Subject: Delivery robot for an airport hall

Hello,

We integrate service robots, and our customer runs the shops in one airport terminal. They want a self-driving delivery robot with a friendly face screen and two lockable compartments with powered doors, to carry food and shop goods to passengers at the gates. We need 60 a year.

Each compartment takes 10 kg: flat boxes of 400 x 400 x 50 mm, or bags 200 mm tall. If a 0.3 litre drink is spilt, it must not run out. Passengers identify themselves with a code on their phone. Both flanks show advertising, with a picture at least 400 mm high.

The robot works indoors at 0.8 m/s for 8 hours, then recharges within 8 hours at the existing docks. These have two sprung contacts, 137 and 155 mm above the floor, and give 29.2 V at 10 A. It meets ramps of 1:12 and lift sills of 10 mm, fully loaded, and open stair heads that it must not drive over.

It parks in niches, so please stay within 600 mm wide, 650 mm long and 1,250 mm high. Empty, it may weigh 85 kg. Staff need a stop button, must be able to push the robot aside when it is switched off, and must reach the goods when the battery is flat.

People stand close when the doors move. An open or moving door may reach no more than 150 mm beyond the cabinet, must open within 4 seconds, and may press a hand between the closing edges with no more than 20 N. A locked door must withstand a pull of 200 N anywhere on it.

We understand that you have a general machine and fabrication shop, with regular suppliers for castings, mouldings, extrusions, sheet work, coatings, circuit boards and catalogue parts.

Kind regards,
Project engineering

**Design reasoning**

## What the floor demands

I start from a 65 kg budget, but the parts add up to about 77 kg, still to be weighed. With 20 kg of goods I therefore calculate with 97 kg, or 950 N.

On a 1:12 ramp, slope and rolling drag (2%) take 950 × (0.083 + 0.02) = 98 N. On two wheels of 82.5 mm radius that is 4.0 N m each.

## Three choices that shape the robot

| Choice | Option | At the brief's limits | Result |
|---|---|---|---|
| Running gear | Wheels and four castors on a rigid base | At a ramp's foot the front castor stands 13.3 mm up, and the wheels hang 13.3 × 220/380 = 7.7 mm in the air | Loses its drive |
| | Sprung wheels | Set for the empty robot, they keep about 350 N when the load grows | Works, but grip doesn't follow payload |
| | Wheel and rear castor on a rocker | The wheel takes 160/220 = 73% of the rocker's load | Chosen |
| Doors | One leaf | Swings about 430 mm ahead | Too far |
| | Two leaves, hinged at their outer edges | About 240 mm ahead | Too far |
| | Two leaves on arms from pivots inside | 108 mm ahead | Chosen |
| Cabinet | Self-carrying folded shell | A 280 mm screen window leaves about 70 mm of side sheet before and behind it | Weak, and hard to open |
| | Welded frame with screwed covers | Covers come off singly | Chosen |

## Wheels that stay down

Each rocker pivots 60 mm behind the axle and turns 5° each way between rubber buffers. A wheel on a 10 mm sill turns it 1.73 × 10/220 rad = 4.5°. The fork's ears are reamed in one set-up, so the 12 mm pin needs no alignment between chassis and deck.

| Axis | Needs | Has |
|---|---|---|
| Wheel | 4.0 N m, 0.8 m/s | 5 N m rated, 12 peak; 556°/s × 82.5 mm = 0.8 m/s |
| Wheel brake, 1:12 | 79 N × 0.0825/2 = 3.3 N m | 12 N m |
| Door leaf with its arm, about 2 kg, on 1:12 | 0.2 N m | 1.0 N m; clutch slips at 1.2 |

## Doors that yield when moving and hold when shut

Each pivot lies 142 mm behind the leaf's face. The meeting edges therefore draw apart as they leave, and a 1.2 mm gap is enough.

A 10 rpm worm motor drives each spindle through 28:42 teeth at 38°/s under load, so 90° takes about 2.4 s. A worm can't be pushed back, so the large gear sits in a clutch that slips at 1.2 N m. Where the leaves meet, a hand then feels at most 1.2/0.142 = 8.5 N; nearer the pivot the force is higher.

The arm leaves the cabinet through a 9 mm slot, so it is only 6 mm thick. Held by the arm alone, a leaf pulled at its top puts 200 × 307 = 61 N m into the arm's 44 mm neck, or 232 MPa, and the neck's bending alone lets the top gape by about 5 mm. A second lock therefore drops its bolt into the top of a box rib behind the leaf. At the worst corners the arm's bolt sees about 575 N and the top one about 380 N. Each holds 1,000 N.

## Two compartments, one clear view

Between the shut doors' ribs and the shelf's cut rear corners 402 mm are free, and the height is 242 mm. The shelf is a stainless tray that slides out after one screw and lays the door drives bare. Its rim stands 19 mm high all round, with edge trim along the front, and leaves about 220 mm of doorway for a 200 mm bag. The door ribs end above it.

The laser scanner stands in a 44 mm gap between deck and cabinet, where only four 20 mm posts and two runs of cable interrupt its view. Two depth cameras watch the floor, and six drop sensors look down at the rim. A code reader looks out between the upper leaves.

## Energy and cables

A 25.6 V, 40 Ah battery lies low between the wheels: 1,024 Wh / 110 W = 9.3 h, if the robot stands about half the time. Driving without a pause would take about 92 W for the electronics, 20 W for the open brakes and 20 W for the wheels, which leaves 7.8 h. The player therefore dims the side screens from 16 to 12 W each while the robot drives: 1,024/124 = 8.3 h. At the dock they are bright again, and the electronics take 3.6 of the 10 A, so charging takes 40/6.4 = 6.3 h.

The trunk rises through grommets behind the compartments and branches at each level. Door motors stand still, so no cable crosses a door joint. Each wheel cable hangs in an S that gives slack for the rocker.

Bought: hub motors, castors, worm motors, locks, battery, drivers, computers, screens, sensors, leaf grips, bushes and fasteners.

## Sixty a year, without tooling

| Pieces | Material | Process | What it asks of the shape |
|---|---|---|---|
| Chassis | S235, 3 mm | Laser, bend, powder | Reliefs where bends end |
| Covers, leaves, pans | 5052-H32, 2 and 3 mm | Laser, bend, powder | Inside radius of one thickness |
| 24 bright plates | 5052-H32, 2 mm | Laser, some bent, anodise | Slits that stop short of edges |
| 14 frame tubes | S235 box section | Saw, weld, drill | Square ends |
| Door arms, spines | S355, 6 and 5 mm | Laser, weld | Flat profiles |
| Rockers, forks | 6061-T6 | Mill, ream | Few set-ups |
| Spindles, rocker pins | Stainless 303 | Turn | Steps from bar |
| Door gears, pinions | Brass C360 | Turn, hob | Room for the hob to run out |
| Shelves, liners | Stainless 304, 0.8 and 0.5 mm | Laser, bend | Folded edges for stiffness |
| Contact block | PA12 | Print | A flat back to start from |

## Building and opening it

Running gear, battery and electronics go on the chassis, then deck and base panels. The frame with its pans is bolted on four posts. Screens, door drives, lower leaves, compartments, lintel, side skins, lid, rear panel and upper leaves follow.

Fuses lie behind a hatch in the base's rear. The battery comes out downward.

## Check against the brief

- **Size:** met; 592 × 565 × 1,098 mm, of 600 × 650 × 1,250, over screw heads and switch edge.
- **Mass:** about 77 kg against 85; to be weighed. It exceeds my own 65 kg budget.
- **Boxes and bags:** bags met. Boxes fit only if they are true to size and stand in the middle, as just 2 mm of depth are to spare; to be tested, like the 10 kg per shelf. Larger ones need shallower door ribs.
- **Speed, recharge, 1:12 ramp:** met by calculation: 0.8 m/s, 6.3 of 8 h, 4.0 of 5 N m.
- **8 h run:** met by calculation for a new pack with the usual waits, 9.3 h; only just without any. If the robot never stands, side screens at their full 16 W would leave 7.8 h; dimmed to 12 W each they leave 1,024/124 = 8.3 h, which a non-stop run on one charge must confirm. Before release the watts must be measured and ageing worked out: 8 h need 86% of the capacity with waits, 97% without.
- **Dock:** met; the strips' centres lie at 137 and 155 mm.
- **10 mm sill:** missed from rest. I estimate about 5 mm loaded; 10 mm wants a run-up of 0.4 m/s, because the castors are only 75 mm. Larger ones need a taller base. Question to the buyer: is there always room, clear of stair heads, to run up from the 0.3 m/s creep? The crossing itself must be driven fully loaded.
- **Spilt drink:** met by calculation for a normal stop; sloshing and harder stops are to be tried. In a stop at 0.8 m/s² on the ramp 0.3 litres pile up to √(2 × 300,000 × (1/12 + 0.8/9.81)/420) = 15.3 mm, and the shelf's rim stands 19 mm high, enough for 1.7 m/s². A drop sensor's full-grip stop may be harder; its rate must be worked out, and the rim raised and the door ribs shortened to suit. A 3 mm ridge in front and a 9 mm rim behind would hold the drink only on the level.
- **Stair heads:** to be tested. At full speed only the cameras guard an edge; after starts and turns the robot creeps at 0.3 m/s on its drop sensors. Within 1 m of a mapped stair head it creeps too, at the cost of time; from full speed it needs 0.8²/(2 × 0.8) = 0.4 m to stop. From the creep it needs 56 mm, but the front sensors lead the castors' treads by 88 mm, or only 28 mm with these swung forward. The full-grip stop and its delay must set the creep's speed.
- **Door reach and time:** met by calculation, 108 of 150 mm and 2.4 of 4 s, plus about a second to free the bolts.
- **Hand force:** met by calculation; 8.5 N where the leaves meet, and more at the leaf's outer edge. There a hand 25 mm thick, caught against the side cover, meets a lever of only 85 mm, so 1.2/0.085 = 14 N. A clutch that slips at 1.9 N m would press it with 22 N, so each nut must be set by measured torque, below 20 × 0.085 = 1.7 N m.
- **200 N pull:** to be tested. The bolts hold, but the leaf gives several millimetres, its sheet may yield round a stud or its grip, and the top locks' M3 holes are highly loaded. These stresses must be worked out first; backing plates and larger screws would lower them.
- **Picture:** met; a 21.5 inch screen shows 476 mm.
- **Phone code:** reading through the gap between the leaves is to be tested.
- **Stop and pushing:** met while the battery has charge; a stop button at 902 mm and a brake release beside it. The release needs current, so a flat battery needs the charger first. Question to the buyer: must a flat robot be pushed too? Its brakes would then need a hand release.
- **Goods with a flat battery:** to be tested. Cables behind the rear panel draw all eight bolts, and the clutches let the leaves be pulled open by their grips, with about 1.2/0.146 = 8 N. One person may not reach knobs and leaf together, so a slit sleeve slipped under each drawn knob must keep it there. It isn't in the model yet: 13 mm long, for 6 mm of neck and 7 mm of stroke; eight are to be packed with each robot, beside the key for the rear panel.
- **Side push:** the empty robot tips at about 752 × 0.22/0.955 = 173 N at its lid, and sooner with the castors turned inward; to be confirmed by pushing. The base is wider than the cabinet for this, as the niche allows 600 mm. With wheels and castors 40 mm further in, the robot would tip at 731 × 0.18/0.955 = 138 N.

## Still open

Larger castors, and the taller base that they need, are not in the model below.

- Hold up release: answers on sill and flat battery, the knobs' sleeves, and the sums and tests named above.

design.py (build123d, millimetres) builds the pieces and their assembly, and ends with product, the parts list, where each made piece names the folder of its shop programs. Its other words: bodies: what moves as one, the first standing still; joins: how the copies of a body hold; joints: a tree, each at 0 in the pose drawn; stops: copies that meet at the end of a range; couples: gears, screws, belts and cables; rolls: how it runs on the floor; cables: drawn only; order: each copy with the way it comes from, and how far; show: about six seconds of the product at work; along: threaded on before the wire is fixed; carries: the load of its use; yearly: how many are made in a year; spec: the ratings, loads, sizes and flows of such a product; drives: what moves each axis; tools: tool points with their payload. Part 1 of 5:

FILE: design.py
"""Airport delivery robot: a driven base, a cabinet with two bays behind swing-out doors, and a head with a face screen."""
import math
from bisect import bisect
from collections import defaultdict, namedtuple
from contextlib import contextmanager
from itertools import combinations, pairwise

from build123d import *


# ---------------------------------------------------------------- sizes
# The doors face -y. Left is -x. Heights are from the floor; those of a bay are the upper one's.

SKIN = 2  # painted covers and bright plates
PAN = 3  # chassis and floor pans
PLATE = 4  # deck and motor plates
SHELF, LINER = 0.8, 0.5  # stainless shelf, and the walls and roof of a bay
SEAM = 2  # slits in the bright plates, one thickness wide
SLIVER_W, SLIVERS = 6, {"Short sliver": 36, "Long sliver": 66}
CLEAR = {3: 3.4, 4: 4.5, 5: 5.5, 6: 6.6, 8: 9}  # clearance holes, ISO 273
PITCH = {3: 0.5, 4: 0.7, 5: 0.8, 6: 1, 8: 1.25}
CLINCH = {3: (4.2, 6.3, 1.5), 4: (5.4, 7.9, 2), 5: (6.4, 8.7, 2)}  # shank, body and height of self-clinching nuts
BARREL = {3: 4.2, 4: 7.1}  # of self-clinching standoffs
RIVET_HOLE, RIVET_HEAD, RIVET_L, RIVET_THREAD = 6, 7, 7.5, 4.5  # M4 rivet nuts in the frame, as set
RIVET_PAD = (9, 1)  # flat heads of those in the top rails: lid and skins bear on them, clear of the paint
TAP_DRILL = {3: 2.5, 4: 3.3, 5: 4.2, 6: 5, 8: 6.8}
LEAD_IN = 0.5  # chamfer on shaft ends and seats

# Base
BASE_SHIFT = 10  # its middle lies so far behind the cabinet's
BASE_X, BASE_Y, BASE_CUT = 292, 272, 50  # half sizes, and the cut corners
SKIRT_Z, SHOULDER_Z, BASE_TOP, SHOULDER_IN, BASE_LIP = 26, 200, 230, 45, 22
DECK_Z = BASE_TOP - SKIN  # top of the deck
PORT_X, PORT_Z, PORT_D = 14, 182, 16  # ultrasonic probe and power button, side by side
CASTOR_D, CASTOR_W, CASTOR_H, CASTOR_TRAIL, CASTOR_SHEET = 75, 25, 100, 30, 2.5
CASTOR_X, CASTOR_Y, CASTOR_HOLES = 220, 190, (61.5, 51.5)  # as far out as they can swivel within the skirt
CHASSIS_Z, CHASSIS_FLANGE, CHASSIS_SKIRT = CASTOR_H + PAN, (150, 190), 55  # top, half lengths of the flanges at sides and ends, and their depth
WHEEL_D, WHEEL_W, HUB_D, TRACK = 165, 45, 130, 480  # 6.5 inch hub motor
AXLE_D, AXLE_FLATS, AXLE_COLLAR, AXLE_END = 16, 14, 22, 173
WHEEL_WAY = (WHEEL_W + 13, WHEEL_D + 10)  # its opening in the chassis
# A rocker joins each wheel to the castor behind it, so that the wheels carry half of any load, and the front castors alone take the robot's pitch.
ROCKER_X, ROCKER_T, ROCKER_RANGE = CASTOR_X - CASTOR_HOLES[1] / 2, 20, 5  # it follows a break of 7 degrees in the floor, or a sill of 11
PIN_Y, PIN_Z, PIN_D, PIN_HEAD, PIN_GROOVE = 60, 52, 12, (16, 3), (11, 5)  # the rocker's pivot lies so low that locked wheels can't lift the castor
ROCKER_BUSH, BOSS_R, ROCKER_FILLET = (PIN_D, 9, 20), 17, 7  # bore, length and flange of the bush
CLAMP_HOLES = [(32, 68), (CASTOR_Y, 115)]  # y and z; they hold the rocker while it is milled
FORK_S, FORK_WEB, FORK_EAR, FORK_LIP, FORK_SCREWS = 40, 8, 13, 2.5, 24  # its lip bears on the edge of the wheel's opening, and sets the toe
CASTOR_PLATE, CASTOR_PAD_T, TAIL_H = (CASTOR_HOLES[0] + 15.5, CASTOR_HOLES[1] + 15.5), 6, 18
BUFFER_D, BUFFER_H, BUFFER_STUD, HORN_Y = 20, 10, 10, -46  # rubber buffers end the rocker's range: one on its horn, one over its tail
CAP_T, CAP_PITCH, CAP_GAP, CAP_TAP = 10, 32, 0.3, 18  # the cap bears on the axle's flat alone
AXLE_SLOT, AXLE_SLOT_R = AXLE_D + 0.2, 4
POST_H = DECK_Z - PLATE - CHASSIS_Z  # pillars
PILLAR_X, PILLAR_Y, PILLAR_D, POST_TAP = 115, 170, 16, 16
SPACER_X, SPACER_D, SPACER_TAP = 150, 20, 19  # posts across the scanner's gap
BATTERY, BATTERY_Z = (180, 250, 135), 36
WELL_X, WELL_Y, WELL_FOOT, PAD_T = BATTERY[0] / 2 + 3, BATTERY[1] / 2 + 3, 24, 6
COVER_Z = BATTERY_Z + BATTERY[2] + PAD_T * 2 / 3 + SKIN  # the pad is squeezed by a third
BATTERY_PLUG_Y, NUT_ROOM, COMPUTER_Y = 90, 11, 210
SCANNER_Y, SCANNER_W, SCANNER_H, SCANNER_HOLES, SENSOR_GROMMET = -124, 77, 39, 60, 18
DEPTH_CAMERA, DEPTH_Y, DEPTH_SCREWS = (90, 25, 25), 190, 45  # they look ahead and astern from under the scanner's beam, and see the floor from 0.5 m on
DROP_ENDS, DROP_SIDES = (234, 248), (269, -205)  # drop sensors look down ahead and outboard of the castors; until the cameras have seen the floor, and near mapped stair heads, the robot creeps
AIR_SLOTS = (5, 55, 10, 5)  # width, length, pitch and number of the inlets on each side of the computer
TRUNK_X, TRUNK_Y, GROMMET_D = 85, 192, 30  # the cables rise here
RISER_Y, ATTIC_Z = 228, 900  # they go on behind the bays, and over the upper one
CONTACT_Z, CONTACT_PITCH, CONTACT, CONTACT_SCREWS, CONTACT_SINK = 146, 18, (80, 11, 3), 50, 6.8  # charging strips
TERMINAL_X, TERMINAL_WAY = 6, (28, 9)  # a strip's lead is screwed straight to its back, through a window of the block
BLOCK, BLOCK_SCREWS = (112, 44, 6), 98
HATCH, HATCH_Z, HATCH_WAY, HATCH_PITCH = (148, 64), 139, (120, 54), (134, 42)  # behind it lie the fuses and the battery's plug
FAN_S, FAN_T, FAN_HOLES, FAN_BORE, FAN_HUB = 60, 15, 50, 57, 29
SPEAKER_S, SPEAKER_HOLES, SPEAKER_D = 40, 33, 34
POWER_BOARD, DOOR_BOARD, BOARD_T, BOARD_EDGE, BOARD_HOLE, BOARD_LIFT = (200, 104), (120, 84), 1.6, 5, 3.2, 7

# Cabinet
CAB_X, CAB_Y, CAB_CUT = 250, 245, 35  # half sizes, and the cut corners
CAB_Z, RIM_Z, LID_Z, TOP_Z = 272, 921, 943, 955
SPACER_L = CAB_Z - DECK_Z
SUNK_X, SUNK_KINK, SUNK_REAR, SUNK_RUN = 156, 30, 194, 21  # the lid's sunken middle widens behind the kink
LID_PLATE, LID_PLATE_Y, LID_PLATE_T, RIM_SCREW_Z = (272, 134), -108, 1, 929
WINDOW, WINDOW_Z, SKIN_FRONT, SKIN_RETURN = (280, 500), 611, 206, 28
SCREEN, VESA, GASKET_T = (296, 516, 19), 100, 1.5
TUBE, TUBE_WALL, TUBE_R, TOP_RAIL = 20, 1.5, 3, 40
FRAME_X, FRAME_Y, FRAME_TOP, RAIL_Y = CAB_X - SKIN - TUBE / 2, 160, 935, 192  # middles of the uprights
INNER_X, RAIL_TOP, TOP_RAIL_Y = FRAME_X - TUBE / 2, FRAME_TOP + SKIN, RAIL_Y + 7
TOP_RAIL_X, SKIN_TOP = FRAME_X - RIVET_PAD[1], RIM_Z - 1
BAY_DROP = 314  # from the upper bay to the lower
PAN_Z, PAN_X, PAN_REAR = CAB_Z + BAY_DROP, 222, 215
REAR_PANEL_Z = CAB_Z + PAN + 0.5  # its lip lies over the floor pan
RELEASE_X, RELEASE_Y, RELEASE_THREAD, RELEASE_STUD = (128, 140, 152, 164), 234, 4, 5  # the locks' release cables end in knobs on two ledges of the upper pan
RAIL_FRONT, RAIL_X, RAIL_WING = 237, 210, 50  # face of the rails behind the doors
SLOT_Z, SLOT_X, SLOT_TOP = (609, 618), (61, 84), 634  # the stepped slot in which a door's arm runs
SHELF_Z, ROOF_Z, BAY_REAR, BAY_CUT, BAY_FOOT = 646, 888, 213, 30, 12  # a box of 400 by 400 lies between the cut corners and the ribs of the shut doors
BACK_FOOT, BEARER_Y = 10, 202  # flanges of a bay's back, and half length of the shelf's bearer
UPSTAND, RIM_IN = 20, 11  # the shelf's rim, and how far its front stands behind the face of the rails
ROOF_LIP, ROOF_RIB = 8.5, 150  # the roof's front edge is turned up, and so much of its sides
SILL_SEAM, LINTEL_SEAM, LINTEL_END_SCREW = (88, 200), 202, (194, 915)
STANDOFF_L = 15  # from an upright to a jamb
BAY_X, LEDGE_Z = INNER_X - STANDOFF_L - SKIN, SHELF_Z - SHELF - LINER  # the shelf lies on ledges of the walls
JAMB_TOP, JAMB_REAR, JAMB_LAP, BAY_SCREW_Z = 898, 148, 18, (688, 828)
LIGHT, LIGHT_Y = (14, 216, 1), -196  # the diffuser
LIGHT_BODY = (10, 212, 7)  # it lies in a slot of the wall
BAR_H, HANGER_D, TRAY_X = 24, 5, 125  # screen bars, the shoulder screws that hang in them, and top tray
EYE, EYE_Z, EYE_SCREWS = (25, 26), 907, 43  # camera window in the lintel
SUNK_FLARE = math.degrees(math.atan2(SUNK_REAR - SUNK_X, CAB_Y - SUNK_KINK))
ANTENNA_SEAT, SEAT_GAP, ANTENNA_HOLE = (24, 15, 15), 0.2, 6.5  # a solid block for the M6 bulkhead, welded tight into a notch of the slope and flush with the shoulder
ANTENNA_AT, ANTENNA_NOTCH = (-ANTENNA_SEAT[0] / 2, 84), ANTENNA_SEAT[1] + 2 * SEAT_GAP  # from the kink
ANTENNA_STUB, ANTENNA_L, ANTENNA_TILT, ANTENNA_SPLAY, ANTENNA_SEAL = 25, 112, 45, 16, (10, 6.1, 1)

# Doors
PIVOT_X, PIVOT_Y, DOOR_RANGE, DOOR_POSE = 181, -103, 90, 61
UPPER_LEAF, LOWER_LEAF, LEAF_WING, LEAF_GAP = (590, 920), (276, 586), 48, 1.2
ZIGZAG = [(8, 585), (8, 630), (25, 660), (25, 722), (-6, 789), (-6, 853), (9, 888), (9, 893), (-6, 893), (-6, 925)]
LOWER_ZIGZAG_SHIFT, EYE_NOTCH = -8, 12  # the upper right leaf steps back at its top too, so that the camera looks out between the shut leaves
GRIP, GRIP_X, GRIP_DROP = (16, 14, 6), -35, 110  # diameter, height and stud of a leaf's grip, and its place on a left leaf, below the top
ARM_Z, ARM_T, ARM_HUB, ARM_PCD, ARM_NECK = 610.5, 6, 16, 21, 44
SPINE_X, SPINE_T, SPINE_W, SPINE_ROOT, SPINE_Z = 71, 5, 14, 57, (592, 884)  # it is widest at the arm
RIB, RIB_Z = (15, 25), (670, 886)  # a box section on the spine's back, which keeps it from twisting; the catch's bolt drops into its open top
STRAP_Z, STRAP_L, STRAP_W = (662, 795), 132, (32, 14)  # two straps of the spine reach out to the leaf's wing
STRAP_WAY = (24, 12, 20)  # height of the notches in which they pass a jamb, and their depth in its wall and its flange
STUD_Z, STUD_HOLE, STUD_SPAN = (600, 627, 750, 872), 7, 19  # the holes leave room to set the leaf's gaps
STUDS = [(0, z) for z in STUD_Z[:2]] + [(STUD_SPAN, z) for z in STUD_Z[2:]] + [(-STRAP_L, z) for z in STRAP_Z]
JOURNAL_D, SPINDLE_D, PILOT_D, FLANGE_D, FLANGE_T, SPINDLE_FLAT = 8, 14, 12, 30, 6, 0.8
PLAY, END_PLAY = 0.04, 0.2  # off a shaft or pilot in its bore, and along a spindle
MODULE, WHEEL_TEETH, PINION_TEETH, BACKLASH = 1, 42, 28, 0.08
GEAR_HUB, GEAR_HUB_L, GEAR_W, MOTOR_SHAFT, SET_SCREW = 17, 6.5, 5, 6, (4, 6)
CLUTCH_D, CLUTCH_SEAT, CLUTCH_PITCH, CLUTCH_L = 26, 12, 1, 15
DISC, DISC_H = (25, 12.2, 0.7), 1.33  # the disc spring, 1.6 high when free, presses with 380 N, and the gear slips at 1.2 N m
DISC_Z = GEAR_HUB_L + GEAR_W
GEAR_SPAN = MODULE * (WHEEL_TEETH + PINION_TEETH) / 2
STAND_H = 35  # standoffs under a motor plate
MOTOR_Z = PAN_Z + PAN + STAND_H
GEAR_Z = MOTOR_Z + PLATE + 1
PLAIN_STANDS, LOCATING_STANDS = [(-30, 20), (34, 22)], [(28, 70), (100, 24)]  # from the left pivot
STANDS, LOCATOR_D, LOCATOR_SPIGOT, LOCATOR_TAP = PLAIN_STANDS + LOCATING_STANDS, 10, 6, 11
SPIGOT_L, SPIGOT_PLAY = 2.5, 0.02
MOTOR_HOLES = [(x, y) for x in (-25, 8) for y in (-9, 9)]  # of the worm gearbox
SWITCHES = [((56, 12), 70), ((-26, -26), 100)]  # eye and heading of the shut and the open switch
SWITCH, SWITCH_EYE, SWITCH_SCREW = (27, 10, 6), 5, 14
LOCK, LOCK_X, LOCK_AXIS, LOCK_HOLES = (30, 20, 16), 77, 9, [(6, 0), (24, -5), (24, 5)]  # it hangs under the motor plate, and bolts a tooth of the arm
BOLT_S, BOLT_OUT, BOLT_STROKE, BOLT_BITE, BOLT_PLAY = 8, 8, 7, 5, 0.5
CATCH_X, CATCH_Z, CATCH_PLAY, CATCH_WAY = SPINE_X + LOCK_AXIS, RIB_Z[1] + BOLT_OUT - BOLT_BITE, 1.5, 12  # a second such lock stands over the roof, and holds the leaf's top
CATCH_Y = SKIN + SPINE_T - CAB_Y + RIB[1] - TUBE_WALL - CATCH_PLAY - BOLT_S / 2

# Head
FACE_X, FACE_L, FACE_SLOPE, FACE_FOOT, FLARE = 154, 212, 40, (42, 960), 15
CHIN_FOOT, HEAD_BACK = (32, LID_Z), [(272, 1032), (264, 970), (224, LID_Z)]
FACE_WINDOW, FACE_MIDDLE, MIC_V, MIC_PITCH = (226, 145), 101.5, 189, 36
FACE_UNIT, FACE_STUDS = (240, 158, 14), [(x, v) for x in (-128, 128) for v in (48, 124)]
CHIN_BUTTON_X, CHIN_PORT_D = -85, 10
HEAD_FOOT, HEAD_FOOT_Y = 24, (95, 210)

LOW, HIGH = (Align.CENTER, Align.CENTER, Align.MIN), (Align.CENTER, Align.CENTER, Align.MAX)
UP, DOWN, AHEAD, BEHIND = (0, 0, 1), (0, 0, -1), (0, -1, 0), (0, 1, 0)
SIDES = {"left": 1, "right": -1}


# ---------------------------------------------------------------- planes and places


def sin(degrees):
    return math.sin(math.radians(degrees))


def cos(degrees):
    return math.cos(math.radians(degrees))


def tan(degrees):
    return math.tan(math.radians(degrees))


def upright(x, y, heading, u=0):
    """A wall seen from outside: v is the height, and u runs along the heading and has the given value at (x, y)."""
    return Plane((x - u * cos(heading), y - u * sin(heading), 0), (cos(heading), sin(heading), 0), (sin(heading), -cos(heading), 0))


def facing_down(z):
    return Plane((0, 0, z), (-1, 0, 0), DOWN)


def turned(plane, start, end, angle):
    """The plane that is bent inward by the angle about an edge of a wall. The wall lies left of the edge, the new one at v < 0."""
    a, b = plane.from_local_coords(start), plane.from_local_coords(end)
    return Plane((a + b) / 2, b - a, plane.z_dir.rotate(Axis((0, 0, 0), b - a), angle))


def on(plane, *points):
    return [plane.location * Pos(*point) for point in points]


def above(z, *points):
    return [Pos(x, y, z) for x, y in points]


def below(z, *points):
    return [Location((x, y, z), (180, 0, 0)) for x, y in points]


def both(*points):
    return [(side * u, v) for u, v in points for side in (-1, 1)]


def corners(u, v, middle=(0, 0)):
    return [(middle[0] + a * u, middle[1] + b * v) for a in (-1, 1) for b in (-1, 1)]


def across(point):
    return Vector(-point.X, point.Y, point.Z)


def opposite(places):
    """The same places on the robot's other side."""
    return [Plane(across(p.origin), -across(p.x_dir), across(p.z_dir)).location for p in map(Plane, places)]


def both_sides(places):
    return places + opposite(places)


def moved(by, places):
    return [by * place for place in places]


def behind(depth, places):
    """Places on the far side of a wall, facing the other way."""
    return [place * Location((0, 0, -depth), (180, 0, 0)) for place in places]


def round_corners(x, y, heading, *widths):
    """Walls that follow each other round 45 degree corners, and their creases, in one developed u that is 0 at (x, y)."""
    walls, creases = [upright(x, y, heading), upright(x, y, heading + 45)], [0]
    for k, width in enumerate(widths, 1):
        x, y = x + width * cos(heading + 45 * k), y + width * sin(heading + 45 * k)
        creases.append(creases[-1] + width)
        walls.append(upright(x, y, heading + 45 * (k + 1), creases[-1]))
    return walls, creases


BASE, LEVELS = Pos(0, BASE_SHIFT), {"upper": Pos(0, 0, 0), "lower": Pos(0, 0, -BAY_DROP)}
BASE_END, BASE_SIDE = upright(0, -BASE_Y, 0), upright(0, -BASE_X, 0)  # a panel of the base, lying toward the front
TO_REAR, TO_LEFT, TO_RIGHT = Rot(0, 0, 180), Rot(0, 0, -90), Rot(0, 0, 90)
SIDE, FRONT, REAR = upright(-CAB_X, 0, -90), upright(0, -CAB_Y, 0), upright(0, CAB_Y, 180)
RAIL = upright(0, -RAIL_FRONT, 0)
FACE = Plane((0, *FACE_FOOT), (1, 0, 0), (0, -sin(FACE_SLOPE), cos(FACE_SLOPE)))
FACE_TOP = (FACE_FOOT[0] + FACE_L * cos(FACE_SLOPE), FACE_FOOT[1] + FACE_L * sin(FACE_SLOPE))


def facet(start, end):
    """A wall of the head between two points (y, z) of its profile; v runs from the first."""
    return Plane((0, *start), (1, 0, 0), (0, start[1] - end[1], end[0] - start[0]))


def cheek(face, edge):
    """The head's left cheek, which flares from the edge of the face; u is 0 at that edge."""
    return Plane(face.from_local_coords((-edge, 0)), face.z_dir * cos(FLARE) + Vector(sin(FLARE), 0, 0), face.z_dir * sin(FLARE) - Vector(cos(FLARE), 0, 0))


def head_corner(y, z, inset=0):
    """Where a point of the head's profile lies on the left cheek."""
    return Vector(inset - FACE_X + FACE.to_local_coords(Vector(0, y, z)).Z * tan(FLARE), y, z)


CHIN, CHEEK = facet(CHIN_FOOT, FACE_FOOT), cheek(FACE, FACE_X)
CHIN_L = math.dist(CHIN_FOOT, FACE_FOOT)

# Screws, each at the face that its head bears on and pointing out; those of the base about the base's middle.
CASTORS = [Location((x, y, CASTOR_H), (0, 0, -90)) for x, y in corners(CASTOR_X, CASTOR_Y)]
CASTOR_BOLTS = below(-CASTOR_SHEET, *corners(CASTOR_HOLES[0] / 2, CASTOR_HOLES[1] / 2))  # about a castor
FORK_PILLARS = corners(ROCKER_X, FORK_SCREWS / 2, (0, PIN_Y))  # they lead the rockers' load up to the deck
PILLARS, STOP_POSTS = corners(PILLAR_X, PILLAR_Y) + FORK_PILLARS, both((ROCKER_X, CASTOR_Y))
SPACERS = corners(SPACER_X, FRAME_Y, (0, -BASE_SHIFT))
DROP_SENSORS = below(CASTOR_H, *corners(*DROP_ENDS), *both(DROP_SIDES))
WELL_SCREWS, COVER_SCREWS = below(CASTOR_H - SKIN, *corners(40, WELL_Y + 15)), above(CHASSIS_Z + SKIN, *corners(70, WELL_Y + 15))
SCANNER_SCREWS = below(DECK_Z - PLATE, *corners(SCANNER_HOLES / 2, SCANNER_HOLES / 2, (0, SCANNER_Y)))
SCANNER_WAY, DEPTH_WAY = (0, SCANNER_Y + SCANNER_W / 2 + 24), (-DEPTH_CAMERA[0] / 2 - 17, -DEPTH_Y)
DEPTH_CAMERAS = [turn * Pos(0, -DEPTH_Y, DECK_Z) for turn in (Rot(), TO_REAR)]
DEPTH_CAMERA_SCREWS = [camera * screw for camera in DEPTH_CAMERAS for screw in below(-PLATE, *both((DEPTH_SCREWS / 2, 0)))]
END_LIP_SCREWS, SIDE_LIP_SCREWS = (above(BASE_TOP, *both((115, SHOULDER_IN + 13 - reach))) for reach in (BASE_Y, BASE_X))
SKIRT_SCREWS = on(BASE_SIDE, (0, 58), *both((133, 58)))
SIDE_PLATE_SCREWS = on(BASE_SIDE, *both((100, 74)))  # these reach through into the chassis
END_SCREWS = on(BASE_END, (0, 62), *both((130, 62)))
FRONT_PROBE, POWER_BUTTON = on(BASE_END, *both((PORT_X, PORT_Z)))
REAR_PROBES = on(BASE_END, (0, PORT_Z), *both((150, PORT_Z)))
CHARGE_SOCKET, BASE_FAN = on(BASE_END, (-110, CONTACT_Z), (104, CONTACT_Z))
FUSE_HATCH, CONTACT_BLOCK = on(BASE_END, (0, HATCH_Z)) + on(BASE_END.offset(SKIN), (0, CONTACT_Z))
HATCH_SCREWS = moved(FUSE_HATCH, above(SKIN, *corners(HATCH_PITCH[0] / 2, HATCH_PITCH[1] / 2)))

# Bought boxes with mounting feet: size, pitch of the feet, place and sockets
Unit = namedtuple("Unit", "size feet at sockets")
DRIVER = Unit((130, 97, 31), (142, 70), Pos(0, 45, COVER_Z),
              {"left": (-65, 0, 18), "right": (65, 0, 18), "power": (-40, 48.5, 18), "signals": (-15, 48.5, 18), "bus": (-50, -48.5, 18)})
CONVERTER = Unit((74, 74, 32), (86, 50), Pos(0, -85, COVER_Z), {"in": (-37, 0, 18), "computer": (37, -10, 18), "cabinet": (37, 10, 18)})
COMPUTER = Unit((140, 96, 45), (152, 70), Pos(0, -COMPUTER_Y, CHASSIS_Z),
                {"power": (30, 34, 45), "wheels": (-40, 34, 45), "scanner": (0, 34, 45), "network": (56, 34, 45), "bus": (56, 10, 45), "probe": (-30, 10, 45),
                 "front camera": (DEPTH_WAY[0], COMPUTER_Y - DEPTH_Y, 45), "rear camera": (DEPTH_WAY[0], 36, 45), "left drop": (-70, -22, 32), "right drop": (70, -22, 32),
                 "left side drop": (-70, 5, 32), "right side drop": (70, 5, 32)})
TRAY_Z = FRAME_TOP - TUBE
ROUTER = Unit((90, 70, 20), (102, 50), Pos(-58, 0, TRAY_Z),
              {"left aerial": (-36, 35, 10), "right aerial": (-18, 35, 10), "network": (4, 35, 10), "head": (30, 35, 10), "player": (30, -35, 10), "power": (8, -35, 10)})
PLAYER = Unit((90, 70, 20), (102, 50), Pos(58, 0, TRAY_Z),
              {"router": (-34, -35, 10), "power": (-17, -35, 10), "camera": (0, -35, 10), "left": (17, -35, 10), "right": (34, -35, 10), "speakers": (-26, 35, 10)})
FUSE_BOX = Unit((70, 36, 20), (82, 24), Pos(0, -120, TRAY_Z), {"in": (0, 18, 10), "router": (-24, 18, 10), "player": (24, 18, 10), "left": (-35, 0, 10), "right": (35, 0, 10)})
POWER_BOARD_AT, DOOR_BOARD_AT = Pos(0, 210, CHASSIS_Z + BOARD_LIFT), Pos(-85, 70, PAN_Z + PAN + BOARD_LIFT)
POWER_PLUGS = {"battery": (14, 34), "wheels": (-14, 34), "socket": (92, 39), "strips": (92, 20), "converter": (22, -7), "doors": (-79, 18),
               "left probe": (-94, 4), "left drop": (-94, -11), "fan": (-94, -24), "right probe": (94, -6), "right drop": (94, -22),
               "driver": (-24, -45), "stop": (42, -45), "middle probe": (13, -45), "bus": (27, -45), "release": (55, -45), "button": (65, -45), "edge": (75, -45)}
DOOR_PLUGS = {"bus in": (0, 33), "bus out": (20, 33), "fan": (40, 33), "left catch": (-38, 33), "right catch": (-22, 33),
              "left switches": (-40, -33), "left motor": (-28, -33), "left lights": (-18.5, -33), "left lock": (-7, -33),
              "right lock": (7, -33), "right lights": (18.5, -33), "right motor": (28, -33), "right switches": (40, -33)}


def feet_of(unit):
    return moved(unit.at, above(SKIN, *corners(unit.feet[0] / 2, unit.feet[1] / 2)))


def board_holes(size):
    """A long board has two more screws in its middle."""
    u, v = size[0] / 2 - BOARD_EDGE, size[1] / 2 - BOARD_EDGE
    return corners(u, v) + ([(0, -v), (0, v)] if size[0] > 150 else [])


PAN_SCREWS = below(PAN_Z, *corners(60, FRAME_Y), *corners(200, FRAME_Y))
BEARER_SCREWS = above(PAN_Z + PAN + TUBE + SKIN, (14, -FRAME_Y), (14, FRAME_Y))
RELEASE_KNOBS = above(PAN_Z + PAN, *both(*[(x, RELEASE_Y) for x in RELEASE_X]))
BAY_WALL = upright(-BAY_X, 0, -90)
INWARD = upright(-INNER_X, 0, 90)  # inner face of the left uprights; u is y
JAMB = INWARD.offset(INNER_X - BAY_X)
JAMB_STANDOFFS = on(INWARD, *[(-FRAME_Y, z) for z in BAY_SCREW_Z])
SILL_SCREWS = on(JAMB.offset(SKIN), (18 - RAIL_FRONT, 630), (36 - RAIL_FRONT, 630))
BAY_SCREWS = on(upright(0, FRAME_Y + TUBE / 2 + 2 * LINER, 180), *[(FRAME_X, z) for z in BAY_SCREW_Z])
WALL_SCREWS = on(JAMB.offset(LINER), *[(JAMB_LAP / 2 - JAMB_REAR, z + 20) for z in BAY_SCREW_Z])
SHELF_SCREW = Pos(-12, BEARER_Y - 7, SHELF_Z)  # its head stands behind the box
BAR_Z = (WINDOW_Z - VESA / 2, WINDOW_Z + VESA / 2)
SCREEN_KEEPERS = on(SIDE, *both((120, WINDOW_Z + SCREEN[1] / 2 + 3)))  # pins inside the skin, which keep the screen from lifting
LINTEL_SCREWS, LINTEL_END_SCREWS = above(FRAME_TOP + SKIN, *both((70, -FRAME_Y))), on(RAIL, *both(LINTEL_END_SCREW))
TRAY_SCREWS = below(TRAY_Z - SKIN, *corners(TRAY_X - 20, FRAME_Y))
RIM_SCREWS = on(SIDE, (-157, RIM_SCREW_Z), (15, RIM_SCREW_Z), (187, RIM_SCREW_Z))
BROW_SCREWS = on(FRONT, (0, RIM_SCREW_Z), *both((186, RIM_SCREW_Z)))
LID_PLATE_SCREWS = above(LID_Z + LID_PLATE_T, *[(a * (LID_PLATE[0] / 2 - 6), LID_PLATE_Y + b * (LID_PLATE[1] / 2 - 6)) for a in (-1, 0, 1) for b in (-1, 1)])
REAR_SCREWS = on(REAR, *[(CAB_X - CAB_CUT - 14, z) for z in (310, 596, 882)])
STOP_BUTTON, BRAKE_BUTTON, CABINET_FAN, *SPEAKERS = on(REAR, (0, 902), (-130, 902), (0, 820), *both((140, 850)))
HEAD_SCREWS = [below(LID_Z - SKIN, (head_corner(y, LID_Z).X + 16, y))[0] for y in (HEAD_FOOT_Y[0] + 20, HEAD_FOOT_Y[1] - 14)]
SUNK_EDGE = Location((-SUNK_X, SUNK_KINK), SUNK_FLARE)  # y runs along the foot of the left slope
ANTENNA_SEATS = both_sides([SUNK_EDGE * Pos(*ANTENNA_AT, TOP_Z)])
ANTENNAS = both_sides([Location((ANTENNA_SEATS[0] * Pos(0, 0, ANTENNA_SEAL[2])).position, (0, 0, ANTENNA_SPLAY))])
HEAD_GROMMET = Pos(60, 110, LID_Z)
CHIN_CAMERA, CHIN_BUTTON = on(CHIN, (0, CHIN_L / 2 + 1), (CHIN_BUTTON_X, CHIN_L / 2 + 1))
LEFT_PIVOT = Pos(-PIVOT_X, PIVOT_Y)
MOTOR = Location((0, GEAR_SPAN, MOTOR_Z), (0, 0, -90))  # from the left pivot, like switches and lock
DOOR_LOCK = Pos(LOCK_X, 0, MOTOR_Z)
CATCHES = {side: Plane((-hand * CATCH_X, CATCH_Y, CATCH_Z), UP, (-hand, 0, 0)).location for side, hand in SIDES.items()}
CATCH_SCREWS = [screw for catch in CATCHES.values() for screw in moved(catch, above(0, *LOCK_HOLES[1:]))]  # at the locks' faces
END_SWITCHES = [Location((*eye, MOTOR_Z), (0, 0, heading)) for eye, heading in SWITCHES]
BAY_CORNER = upright(BAY_CUT / 2 - BAY_X, BAY_REAR - BAY_CUT / 2, -135)
LIGHT_Z = (SHELF_Z + ROOF_Z) / 2
FRONT_LIGHT = on(JAMB, (LIGHT_Y, LIGHT_Z))[0]
REAR_LIGHT = on(BAY_CORNER, (0, LIGHT_Z))[0] * Location((0, 0, -LINER), (0, 180, 0))
LIGHT_LEAD = Pos(0, 14 - LIGHT[1] / 2, -LIGHT_BODY[2])  # a strip's lead leaves from its back

# Bright plates, drawn on their outer faces and developed round their creases. A seam stops short of the edge and has a
# bridge between two creases, so that the plate stays in one piece. Green slivers lie in notches of the edge.
Plate = namedtuple("Plate", "walls creases outline screws seams slivers", defaults=((), ()))
MITRE = SKIN * tan(22.5)  # by which a plate's crease lies beyond the cover's
BASE_CHAMFER = BASE_CUT * math.sqrt(2) + 2 * MITRE
CAP_SLOPE = math.degrees(math.atan2(SHOULDER_IN / math.sqrt(2), BASE_TOP - SHOULDER_Z))
CAP_Z = SHOULDER_Z + SKIN * tan(CAP_SLOPE / 2)
CAP_FOOT = [(BASE_CHAMFER - 2, 193), (BASE_CHAMFER - 2, CAP_Z), (2, CAP_Z), (2, 193)]
CORNER_SCREW = BASE_Y - BASE_CUT + MITRE - 206  # from the crease, on the base's side

BASE_SIDE_PLATE = Plate(
    [upright(-BASE_X - SKIN, 0, -90)], [],
    [(-110, 159), (-110, 119), (-73, 86), (-1, 86), (31, 48), (97, 48), (125, 70), (166, 73), (138, 115), (138, 178), (29, 178), (-11, 159)],
    [(-100, 147), (100, 147), (100, 74)],
    seams=[[(-7, 154), (21, 128), (3, 93)], [(21, 128), (66, 128), (92, 113), (133, 114)]],
    slivers=[("Long sliver", (101, 178)), ("Long sliver", (-37, 86))])
BASE_FRONT_PLATE = Plate(
    *round_corners(-BASE_X - SKIN, BASE_CUT - BASE_Y - MITRE, -90, BASE_CHAMFER),
    [(-82, 178), (-82, 115), (-54, 74), (-18, 28), (109, 28), (133, 74), (178, 76), (191, 139), (190, 147), (97, 193), *CAP_FOOT, (-46, 193)],
    [(-CORNER_SCREW, 168), (-CORNER_SCREW, 53), (94, 171), (166, 114), (94, 55)],
    seams=[[(-49, 77), (-4, 101), (4, 101), (14, 108)], [(19, 112), (52, 114), (68, 130), (77, 130), (95, 143), (125, 170)], [(95, 142), (130, 80)],
           [(-26, 72), (-5, 80), (5, 80), (14, 86)], [(19, 90), (88, 92), (105, 101)], [(9, 73), (19, 79), (90, 82), (100, 88)],
           [(9, 61), (21, 68), (92, 71), (103, 66)]],
    slivers=[("Short sliver", (185, 110))])
BASE_REAR_PLATE = Plate(
    *round_corners(BASE_CUT - BASE_X - MITRE, BASE_Y + SKIN, 180, BASE_CHAMFER),
    [(-36, 172), (-36, 28), (113, 28), (142, 63), (196, 63), (220, 85), (183, 118), (183, 159), (135, 193), *CAP_FOOT, (-20, 193)],
    [(BASE_CHAMFER + CORNER_SCREW, 168), (BASE_CHAMFER + CORNER_SCREW, 53), (BASE_CHAMFER + CORNER_SCREW + 106, 74), (-21, 150), (-21, 55)],
    seams=[[(178, 118), (139, 118), (113, 98), (68, 98), (50, 112)], [(44, 112), (-30, 112)], [(82, 132), (108, 132)], [(82, 124), (104, 124)]])

SIDE_FACE = [SIDE.offset(SKIN)], []
REAR_CORNER = round_corners(-CAB_X - SKIN, CAB_Y - CAB_CUT + MITRE, -135)
TOP_PLATE = Plate(
    *SIDE_FACE,
    [(-208, 923), (-208, 855), (-166, 872), (-147, 884), (-120, 884), (-90, 878), (-66, 878), (-3, 889), (150, 889), (166, 884), (200, 884),
     (200, 913), (188, 922), (132, 922), (112, 930), (73, 930), (30, 917), (-31, 917), (-64, 930), (-110, 930), (-138, 923)],
    [(-128, 908), (26, 904), (181, 908)],
    seams=[[(-48, 917), (-63, 884)], [(88, 925), (121, 894)]])
BOTTOM_PLATE = Plate(
    *SIDE_FACE,
    [(-154, 296), (-154, 272), (-66, 272), (-57, 279), (-8, 279), (1, 272), (175, 272), (195, 290), (195, 328), (75, 328), (62, 343), (-29, 343)],
    [(-134, 285), (8, 324), (166, 285)],
    seams=[[(-30, 337), (-30, 303), (-43, 291)], [(78, 322), (118, 278)]],
    slivers=[("Short sliver", (-32, 279))])
EDGE_PLATE = Plate(
    *SIDE_FACE,
    [(198, 487), (198, 882), (167, 882), (167, 790), (152, 775), (152, 665), (167, 650), (167, 514)],
    [(182, 520), (182, 700), (182, 860)])
UPPER_REAR_PLATE = Plate(
    *REAR_CORNER,
    [(-38, 853), (-38, 503), (4, 503), (42, 526), (42, 644), (61, 663), (61, 772), (47, 782), (45, 870), (4, 853)],
    [(-21, 830), (-21, 680), (-21, 530)],
    seams=[[(36, 641), (9, 624)], [(24, 780), (24, 726), (35, 713), (35, 668)], [(31, 775), (31, 728), (44, 716), (44, 672)], [(15, 722), (26, 708), (26, 668)]],
    slivers=[("Short sliver", (25, 862)), ("Long sliver", (42, 600))])
LOWER_REAR_PLATE = Plate(
    *REAR_CORNER,
    [(-38, 501), (-38, 272), (55, 272), (55, 403), (42, 414), (42, 524), (4, 501)],
    [(-21, 475), (-21, 300)],
    seams=[[(26, 360), (26, 321), (49, 302)]],
    slivers=[("Short sliver", (22, 512))])

DOOR_CORNER = round_corners(CAB_CUT - CAB_X - MITRE, -CAB_Y - SKIN, -45)  # the right plates are drawn as left ones
UPPER_DOOR_PLATE = Plate(
    *DOOR_CORNER,
    [(-48, 912), (-48, 856), (-37, 850), (-37, 760), (-48, 750), (-48, 590), (80, 590), (80, 645), (109, 727), (109, 822), (48, 912)],
    [(89, 815), (62, 615), (-25, 880), (-25, 745), (-25, 602)],
    seams=[[(44, 906), (4, 868), (-4, 868), (-22, 852)], [(-24, 774), (-4, 760), (4, 760), (40, 727), (103, 727)],
           [(18, 718), (18, 694), (9, 685)], [(29, 700), (29, 690), (9, 670)], [(40, 709), (40, 686), (9, 655)]],
    slivers=[("Short sliver", (79, 866))])
LOWER_LEFT_PLATE = Plate(
    *DOOR_CORNER,
    [(-48, 585), (-48, 466), (-18, 436), (-18, 335), (-22, 331), (-48, 331), (-48, 291), (63, 291), (137, 348), (160, 444), (160, 453), (81, 549), (81, 585)],
    [(131, 448), (58, 572), (-25, 467), (-25, 311)],
    seams=[[(77, 544), (4, 457), (-4, 457), (-14, 442)], [(33, 491), (33, 451), (77, 398), (77, 379)], [(-12, 388), (53, 388), (131, 356)]],
    slivers=[("Long sliver", (151, 406)), ("Short sliver", (-18, 360))])
LOWER_RIGHT_PLATE = Plate(
    *DOOR_CORNER,
    [(-48, 585), (-48, 291), (45, 291), (104, 383), (104, 481), (76, 562), (76, 585)],
    [(58, 572), (81, 392), (-25, 572), (-25, 472), (-25, 320)],
    seams=[[(98, 479), (38, 479), (4, 456), (-4, 456), (-42, 430)], [(69, 342), (17, 390), (-42, 390)],
           [(43, 473), (43, 397), (60, 380)], [(31, 468), (31, 400)], [(22, 461), (22, 410)],
           [(43, 485), (43, 512), (62, 531)], [(31, 481), (31, 518), (45, 532)], [(22, 475), (22, 515), (9, 528)]])

BRIGHT_FACE, BRIGHT_EDGE = FACE.offset(SKIN), FACE_X + SKIN * tan(45 - FLARE / 2)
BRIGHT_CHEEK = cheek(BRIGHT_FACE, BRIGHT_EDGE)
CHEEK_EDGE = [(-4, 182), (-26, 184), (-46, 207), (-96, 208), (-112, 190), (-103, 146), (-84, 121), (-72, 118), (-42, 112), (-15, 82), (-15, 60), (-27, 56), (-30, 47), (-16, 30), (-15, 12)]
CHEEK_SEAMS = [[(-29, 179), (-46, 140)], [(-8, 131), (-38, 120)], [(-78, 166), (-98, 151)]]
CHEEK_SCREWS, CHEEK_SLIVERS = [(-18, 171), (-89, 197), (-78, 135)], [("Short sliver", (-108, 170))]
HEAD_LEFT_PLATE = Plate(
    [BRIGHT_CHEEK, Plane(BRIGHT_CHEEK.origin, (1, 0, 0), FACE.z_dir)], [0],
    [*CHEEK_EDGE, (-5, 0), (5, 0), (20, 8), (20, 80), (27, 87), (27, 126), (14, 135), (14, 166), (23, 167), (61, 197), (57, 206), (15, 206), (5, 192), (5, 182)],
    [*CHEEK_SCREWS, (44, 194), (16, 93), (13, 20)],
    seams=[*CHEEK_SEAMS, [(-9, 79), (15, 79)], [(-11, 35), (-5, 45), (5, 45), (15, 56)], [(-8, 131), (10, 131)]],
    slivers=CHEEK_SLIVERS)
HEAD_CHEEK_PLATE = Plate([BRIGHT_CHEEK], [], [*CHEEK_EDGE, (-4, 4)], CHEEK_SCREWS, seams=CHEEK_SEAMS, slivers=CHEEK_SLIVERS)  # the right cheek's
HEAD_TOP_PLATE = Plate(
    [BRIGHT_FACE], [],
    [(-25, 213), (-13, 201), (53, 201), (68, 186), (116, 186), (134, 205), (134, 213)],
    [(105, 197)], seams=[[(59, 202), (64, 208)]])
HEAD_CORNER_PLATE = Plate(
    [BRIGHT_FACE], [],
    [(54, -7), (62, -15), (136, -15), (156, 0), (156, 101), (153, 106), (145, 106), (125, 71), (125, 31), (115, 21), (76, 21)],
    [(137, 70), (84, 14)], seams=[[(130, 32), (151, 40)], [(117, 16), (131, -9)]])

STRIP_EDGE = [(20, 74), (27, 65), (82, 65), (90, 74), (140, 72), (160, 37), (153, 31), (77, 31), (68, 42)]  # half of the green strip


def wall_at(plate, u):
    return plate.walls[bisect(plate.creases, u)]


def screws_of(*plates):
    return [on(wall_at(plate, u), (u, v))[0] for plate in plates for u, v in plate.screws]


def notch_at(plate, point):
    """Where a sliver lies in the developed plate: on the nearest edge, with its y into the plate."""
    edges = [Edge.make_line(a, b) for a, b in pairwise([*plate.outline, plate.outline[0]])]
    edge = min(edges, key=lambda e: e.distance_to(point))
    way = edge % 0
    return Location(edge.closest_points(Vector(point))[0], (0, 0, math.degrees(math.atan2(way.Y, way.X))))


def near(places, others):
    """Those of the places that share an axis with one of the others."""
    return [p for p in places if any((p.position - q.position).length < 2 * SKIN for q in others)]


def apart(places, others):
    return [p for p in places if not near([p], others)]


BASE_PLATE_SCREWS = both_sides(screws_of(BASE_SIDE_PLATE, BASE_FRONT_PLATE, BASE_REAR_PLATE))
FLUSH_SCREW = screws_of(BASE_REAR_PLATE)[1]  # it ends flush with its nut, where the rear castor swivels past on the raised rocker
SIDE_PLATES = (TOP_PLATE, BOTTOM_PLATE, EDGE_PLATE, UPPER_REAR_PLATE, LOWER_REAR_PLATE)
FRAME_SCREWS = screws_of(TOP_PLATE) + screws_of(BOTTOM_PLATE)[::2]  # these hold the side skin to the frame
HEAD_PLATE_SCREWS = screws_of(HEAD_LEFT_PLATE, HEAD_TOP_PLATE, HEAD_CORNER_PLATE) + opposite(screws_of(HEAD_CHEEK_PLATE))


def base_nuts(turn, wall):
    """The screws of the bright plates that end in a clinch nut of the panel which stands so turned."""
    screws = [s for s in moved(turn.inverse(), BASE_PLATE_SCREWS) if abs(wall.to_local_coords(s.position).Z - SKIN) < 0.1]
    return apart(screws, SIDE_PLATE_SCREWS)


# ---------------------------------------------------------------- features


def polygon(points):
    with BuildSketch() as sketch:
        Polygon(*[(p.X, p.Y) if isinstance(p, Vector) else p for p in points], align=None)
    return sketch.sketch


def oblong(u0, u1, v0, v1):
    return polygon([(u0, v0), (u1, v0), (u1, v1), (u0, v1)])


def rounded(width, height, radius):
    with BuildSketch() as sketch:
        RectangleRounded(width, height, radius)
    return sketch.sketch


def symmetric(half):
    """An outline from its right half."""
    return polygon([*half, *[(-u, v) for u, v in reversed(half)]])


def seen(plane, *points):
    return polygon([plane.to_local_coords(Vector(point)) for point in points])


def slits(lines, width):
    with BuildSketch() as sketch:
        for line in lines:
            for a, b in pairwise(line):
                SlotCenterPoint(((a[0] + b[0]) / 2, (a[1] + b[1]) / 2), b, width)
    return sketch.sketch


def grille(diameter, slot=4, bar=3):
    """Slots that fill a circle."""
    rows = [(k - 0.5) * (slot + bar) for k in range(-int(diameter / 2 / (slot + bar)) + 1, int(diameter / 2 / (slot + bar)) + 1)]
    return slits([[(-(half := round(math.sqrt(diameter**2 / 4 - v**2) - slot)), v), (half, v)] for v in rows], slot)


def drill(diameter, places, depth=7):
    with Locations(*places):
        Cylinder(diameter / 2, 2 * depth, mode=Mode.SUBTRACT)


def cut_out(sketch, *places, depth=5):
    for place in places:
        extrude(place * sketch, depth, both=True, mode=Mode.SUBTRACT)


def lathe(*profile):
    """A body of revolution about z, through points (radius, z)."""
    revolve(Plane.XZ * polygon(profile), Axis.Z)


def hexagon(flats):
    with BuildSketch() as sketch:
        RegularPolygon(flats / 2, 6, major_radius=False)
    return sketch.sketch


def mirrored(piece):
    with BuildPart() as other_hand:
        mirror(piece, about=Plane.YZ)
    return other_hand.part


# A wall of a bent sheet is drawn on its outer face, up to the sharp corner with the wall that it is bent from.
Wall = namedtuple("Wall", "plane sketch parent", defaults=(None,))


def flange(parent, start, end, angle, depth, taper=0):
    """An edge flange: the parent lies left of the edge, and a negative angle bends outward."""
    half = math.dist(start, end) / 2
    return Wall(turned(parent, start, end, angle), symmetric([(half - taper, -depth), (half, 0)]), parent)


class Bend:
    """The bend between two walls, with an inside radius of one thickness."""

    def __init__(self, walls, child, thickness):
        self.walls = [next(k for k, w in enumerate(walls) if w.plane is walls[child].parent), child]
        first, second = (walls[k].plane for k in self.walls)
        self.angle = first.z_dir.get_angle(second.z_dir)
        self.way = first.z_dir.cross(second.z_dir).normalized()
        self.frame = {k: Plane(first.intersect(second).position, self.way, walls[k].plane.z_dir) for k in self.walls}
        drawn = {k: self.frame[k].to_local_coords(walls[k].plane * walls[k].sketch) for k in self.walls}
        self.side = {k: math.copysign(1, sum(v.Y for v in drawn[child].vertices())) * (1 if k == child else -1) for k in self.walls}
        self.edge = {k: sorted(v.X for v in drawn[k].vertices() if abs(v.Y) < 0.01) for k in self.walls}
        self.span = [max(e[0] for e in self.edge.values()), min(e[-1] for e in self.edge.values())]
        self.ends, self.thickness = list(self.span), thickness
        self.radius = -2 * thickness if self.side[child] * self.frame[child].y_dir.dot(first.z_dir) < 0 else thickness
        self.setback = abs(self.radius) * tan(self.angle / 2)

    def tangent(self, wall):
        return Axis(self.frame[wall].from_local_coords((0, self.side[wall] * self.setback)), self.way)

    def room(self, wall):
        """What the bend and its reliefs take out of a wall."""
        t, notch = self.thickness, self.setback + self.thickness / 2
        zones = [(self.span[0] - t, self.span[1] + t, self.setback)]
        for end, edge, way in zip(self.ends, (self.edge[wall][0], self.edge[wall][-1]), (-1, 1)):
            if way * (edge - end) > 0.01:
                zones.append((end, (edge if abs(edge - end) < 4 * t else end) + way * t, notch))
        return [Solid.extrude((self.frame[wall].offset(1) * oblong(a, b, 0, deep * self.side[wall])).face(), -(t + 2) * self.frame[wall].z_dir) for a, b, deep in zones]

    def sectors(self, flats):
        """The bend itself, wherever both walls reach it."""
        reach = []
        for k in self.walls:
            rims = [[self.frame[k].to_local_coords(Vector(v)) for v in f.vertices()] for f in flats[k].faces()]
            reach.append([(min(p.X for p in rim), max(p.X for p in rim)) for rim in rims if all(abs(p.Y - self.side[k] * self.setback) < 1e-4 for p in rim)])
        frame, v = self.frame[self.walls[0]], self.side[self.walls[0]] * self.setback
        runs = [(max(a[0], b[0], self.ends[0]), min(a[1], b[1], self.ends[1])) for a in reach[0] for b in reach[1]]
        axis = Axis(frame.from_local_coords((0, v, self.radius)), self.way)
        sections = [Face(Wire.make_polygon([frame.from_local_coords(p) for p in ((a, v, 0), (b, v, 0), (b, v, -self.thickness), (a, v, -self.thickness))])) for a, b in runs if b - a > 0.5]
        return [revolve(section, axis, self.angle, mode=Mode.PRIVATE) for section in sections]

def fold(thickness, *walls):
    """Adds a bent sheet: its walls, the bends between them, and reliefs where a bend ends in the sheet or meets another."""
    bends = [Bend(walls, k, thickness) for k in range(1, len(walls))]
    for pair in combinations(bends, 2):
        for k in set(pair[0].walls) & set(pair[1].walls):
            corner = pair[0].tangent(k).intersect(pair[1].tangent(k))
            if isinstance(corner, Vector):
                at = [bend.frame[k].to_local_coords(corner).X for bend in pair]
                if all(min(abs(s - end) for end in bend.span) < 5 * thickness for bend, s in zip(pair, at)):
                    for bend, s in zip(pair, at):
                        low = s < sum(bend.span) / 2
                        bend.ends = [max(bend.ends[0], s + thickness / 2), bend.ends[1]] if low else [bend.ends[0], min(bend.ends[1], s - thickness / 2)]
    flats = []
    for k, wall in enumerate(walls):
        flat = extrude(wall.plane * wall.sketch, thickness, dir=-wall.plane.z_dir, mode=Mode.PRIVATE)
        flats.append(flat - [zone for bend in bends if k in bend.walls for zone in bend.room(k)] if bends else flat)
    add([*flats, *[sector for bend in bends for sector in bend.sectors(flats)]])


def sliver_outline(length, more=0):
    return symmetric([(length / 2 + 3 * more, -2 * more), (length / 2 - SLIVER_W + more / 2, SLIVER_W + more / 2)])


def bright_plate(plate, *extra_walls):
    with BuildSketch() as blank:
        add(polygon(plate.outline))
        if plate.seams:
            add(slits(plate.seams, SEAM), mode=Mode.SUBTRACT)
        for name, point in plate.slivers:
            add(notch_at(plate, point) * sliver_outline(SLIVERS[name], 0.5), mode=Mode.SUBTRACT)
    bounds = [-500, *plate.creases, 500]
    parents = [None, *plate.walls]
    with BuildPart() as part:
        fold(SKIN, *[Wall(wall, blank.sketch & oblong(a, b, -100, 1000), parent) for wall, parent, (a, b) in zip(plate.walls, parents, pairwise(bounds))], *extra_walls)
        drill(CLEAR[4], screws_of(plate), SKIN + 1)
    return part.part


# ---------------------------------------------------------------- base

CHASSIS_SCREWS = feet_of(COMPUTER) + END_SCREWS + moved(TO_REAR, END_SCREWS) + both_sides(moved(TO_LEFT, SKIRT_SCREWS + SIDE_PLATE_SCREWS))


def make_chassis():
    """Carries the front castors, the rockers and the electronics, and is closed under the power board."""
    x, y, (f, e) = BASE_X - SKIN, BASE_Y - SKIN, CHASSIS_FLANGE
    top, wheel = Plane.XY.offset(CHASSIS_Z), TRACK / 2
    quarter = [(x, f), (x - 9, f), (x - 9, y - 48), (x - 48, y - 9), (e, y - 9), (e, y)]
    neck, (pad_y, pad_x) = ROCKER_T / 2 + 3, (size / 2 for size in CASTOR_PLATE)
    with BuildSketch() as tail_way:  # the rocker's tail rises through it, and the rear castor rides in it
        add(oblong(ROCKER_X - neck, ROCKER_X + neck, PIN_Y + 46, CASTOR_Y))
        add(oblong(ROCKER_X - neck, CASTOR_X + pad_x + 3, CASTOR_Y - pad_y - 7, CASTOR_Y + pad_y + 7))
        fillet(tail_way.vertices(), 4)
        mirror(about=Plane.YZ)
    with BuildSketch() as floor:
        add(symmetric([*[(u, -v) for u, v in reversed(quarter)], *quarter]))
        RectangleRounded(2 * WELL_X + 3, 2 * WELL_Y + 6, 1.5, mode=Mode.SUBTRACT)
        with Locations((WELL_X, BATTERY_PLUG_Y - 15)):  # the battery's plug passes here
            RectangleRounded(28, 44, 4, mode=Mode.SUBTRACT)
        with Locations(*both((wheel, 0))):
            RectangleRounded(*WHEEL_WAY, 6, mode=Mode.SUBTRACT)
        with Locations(*both((AXLE_END + 11, 0))):  # for the axle's cap and the motor's cable
            RectangleRounded(74, CAP_PITCH + 26, 6, mode=Mode.SUBTRACT)
        add(tail_way.sketch, mode=Mode.SUBTRACT)
        with Locations((0, -COMPUTER_Y)):  # it saves weight, and the computer's foot shuts it
            RectangleRounded(130, 74, 10, mode=Mode.SUBTRACT)
        with Locations(*both((PILLAR_X, -COMPUTER_Y - 12))), GridLocations(AIR_SLOTS[2], 0, AIR_SLOTS[3], 1):
            SlotOverall(AIR_SLOTS[1], AIR_SLOTS[0], 90, mode=Mode.SUBTRACT)
    edges = [((x, -f), (x, f)), ((e, y), (-e, y)), ((-x, f), (-x, -f)), ((-e, -y), (e, -y))]
    with BuildPart() as chassis:
        fold(PAN, Wall(top, floor.sketch), *[flange(top, *edge, 90, CHASSIS_SKIRT) for edge in edges])
        drill(CLEAR[8], [castor * bolt for castor in CASTORS[::2] for bolt in CASTOR_BOLTS])
        drill(CLEAR[6], above(CHASSIS_Z, *PILLARS))
        drill(PORT_D + 0.2, DROP_SENSORS)
        drill(CLINCH[5][0], WELL_SCREWS + COVER_SCREWS)
        drill(CLINCH[4][0], CHASSIS_SCREWS)
        drill(BARREL[3], moved(POWER_BOARD_AT, above(-BOARD_LIFT, *board_holes(POWER_BOARD))))
    return chassis.part


def make_battery_tray():
    """Is screwed under the chassis."""
    floor, x, y = facing_down(BATTERY_Z - SKIN), WELL_X, WELL_Y
    depth = CASTOR_H - BATTERY_Z
    ends = [flange(floor, (-s * x, -s * y), (s * x, -s * y), 90, depth) for s in (-1, 1)]
    sides = [flange(floor, (s * x, s * (8 - y)), (s * x, s * (y - 8)), 90, 30) for s in (-1, 1)]
    with BuildPart() as tray:
        fold(SKIN, Wall(floor, oblong(-x, x, -y, y)), *ends, *sides, *[flange(end.plane, (-x, -depth), (x, -depth), -90, WELL_FOOT) for end in ends])
        drill(CLEAR[5], WELL_SCREWS)
        drill(NUT_ROOM, COVER_SCREWS, 8)
    return tray.part


def make_battery_cover():
    """Holds the battery down, and carries wheel driver and converter.."""
    top, x, y = Plane.XY.offset(COVER_Z), WELL_X - 8, WELL_Y
    depth = COVER_Z - CHASSIS_Z - SKIN
    legs = [flange(top, (-s * x, -s * y), (s * x, -s * y), 90, depth) for s in (-1, 1)]
    with BuildPart() as cover:
        fold(SKIN, Wall(top, oblong(-x, x, -y, y)), *legs, *[flange(leg.plane, (-x, -depth), (x, -depth), -90, WELL_FOOT) for leg in legs])
        drill(CLEAR[5], COVER_SCREWS)
        drill(NUT_ROOM, WELL_SCREWS, 8)
        drill(CLINCH[4][0], feet_of(DRIVER) + feet_of(CONVERTER))
    return cover.part


def make_battery_pad():
    with BuildPart() as pad:
        with BuildSketch():
            RectangleRounded(60, BATTERY[1] - 40, 5)
        extrude(amount=PAD_T)
    return pad.part


def make_deck():
    x, y, cut = BASE_X - SHOULDER_IN - 2, BASE_Y - SHOULDER_IN - 2, 12
    with BuildPart() as deck:
        extrude(Plane.XY.offset(DECK_Z) * symmetric([(x - cut, -y), (x, cut - y), (x, y - cut), (x - cut, y)]), PLATE, dir=DOWN)
        drill(CLEAR[6], above(DECK_Z, *PILLARS, *STOP_POSTS))
        drill(CLEAR[8], above(DECK_Z, *SPACERS))
        drill(CLEAR[3], SCANNER_SCREWS + DEPTH_CAMERA_SCREWS)
        drill(SENSOR_GROMMET, above(DECK_Z, SCANNER_WAY, DEPTH_WAY))
        drill(GROMMET_D, above(DECK_Z, *both((TRUNK_X, TRUNK_Y - BASE_SHIFT))))
        drill(4, END_LIP_SCREWS + moved(TO_REAR, END_LIP_SCREWS) + both_sides(moved(TO_LEFT, SIDE_LIP_SCREWS)))
    return deck.part


def blind_thread(thread, depth, places):
    """The tapping drill goes four pitches deeper than the thread."""
    drill(thread, places, depth)
    drill(TAP_DRILL[thread], places, depth + 4 * PITCH[thread])


def round_bar(diameter, length):
    r = diameter / 2
    lathe((0, 0), (r - LEAD_IN, 0), (r, LEAD_IN), (r, length - LEAD_IN), (r - LEAD_IN, length), (0, length))


def tapped_post(length):
    with BuildPart() as post:  # M6 at both ends
        round_bar(PILLAR_D, length)
        blind_thread(6, POST_TAP, above(length, (0, 0)) + below(0, (0, 0)))
    return post.part


def make_pillar():
    return tapped_post(POST_H)


def spigot_post(diameter, length, spigot, thread, depth):
    """A post between two plates, with a spigot and a thread at each end. The origin is at its lower shoulder."""
    r = (spigot - SPIGOT_PLAY) / 2
    end = [(0, -SPIGOT_L), (r - LEAD_IN / 2, -SPIGOT_L), (r, LEAD_IN / 2 - SPIGOT_L), (r, 0), (diameter / 2 - LEAD_IN / 2, 0), (diameter / 2, LEAD_IN / 2)]
    with BuildPart() as post:
        lathe(*end, *[(radius, length - z) for radius, z in reversed(end)])
        blind_thread(thread, depth, above(length + SPIGOT_L, (0, 0)) + below(-SPIGOT_L, (0, 0)))
    return post.part


def make_spacer_post():
    with BuildPart() as post:  # M8 at both ends
        round_bar(SPACER_D, SPACER_L)
        Hole(TAP_DRILL[8] / 2)
        drill(8, above(0, (0, 0)) + above(SPACER_L, (0, 0)), SPACER_TAP)
    return post.part


NOSE_Z, TAIL_Z = (WHEEL_D + AXLE_FLATS) / 2 - CAP_GAP, CASTOR_H + CASTOR_PAD_T
HORN_Z = round(PIN_Z + (CASTOR_H - PIN_Z - (PIN_Y - HORN_Y + BUFFER_D / 2) * sin(ROCKER_RANGE)) / cos(ROCKER_RANGE) - BUFFER_H, 1)
TAIL_STOP_Z = round(PIN_Z + (TAIL_Z + TAIL_H - PIN_Z) / cos(ROCKER_RANGE) + (CASTOR_Y - PIN_Y + BUFFER_D / 2) * tan(ROCKER_RANGE), 1)
STOP_POST_L, HORN_FOOT = DECK_Z - PLATE - TAIL_STOP_Z - BUFFER_H, 64
CAP_SCREWS, TAIL_BOLTS = ([(0, middle + side * pitch / 2) for side in (-1, 1)] for middle, pitch in ((0, CAP_PITCH), (CASTOR_Y, CASTOR_HOLES[0])))
BUSH_SEAT = PIN_D + 2


def rocker_outline():
    """Horn, nose, boss and tail, as y and z. The rising part clears the castor as it swivels."""
    tip, end, foot, back = HORN_Y - BUFFER_D / 2 - 1, CASTOR_Y + CASTOR_PLATE[0] / 2, PIN_Z - BOSS_R, PIN_Z + BOSS_R + 5
    with BuildSketch() as outline:
        add(polygon([(tip, HORN_Z), (tip, HORN_FOOT), (14, HORN_FOOT), (PIN_Y - 12, foot), (PIN_Y + 24, foot), (146, TAIL_Z), (end, TAIL_Z), (end, TAIL_Z + TAIL_H),
                     (140, TAIL_Z + TAIL_H), (98, back), (PIN_Y - 20, back), (25, NOSE_Z), (-24, NOSE_Z), (tip + BUFFER_D + 4, HORN_Z)]))
        fillet(outline.vertices().filter_by(lambda v: tip + 1 < v.X < end - 1), ROCKER_FILLET)
        fillet(outline.vertices().filter_by(lambda v: not tip + 0.1 < v.X < end - 0.1), 1)
    return outline.sketch
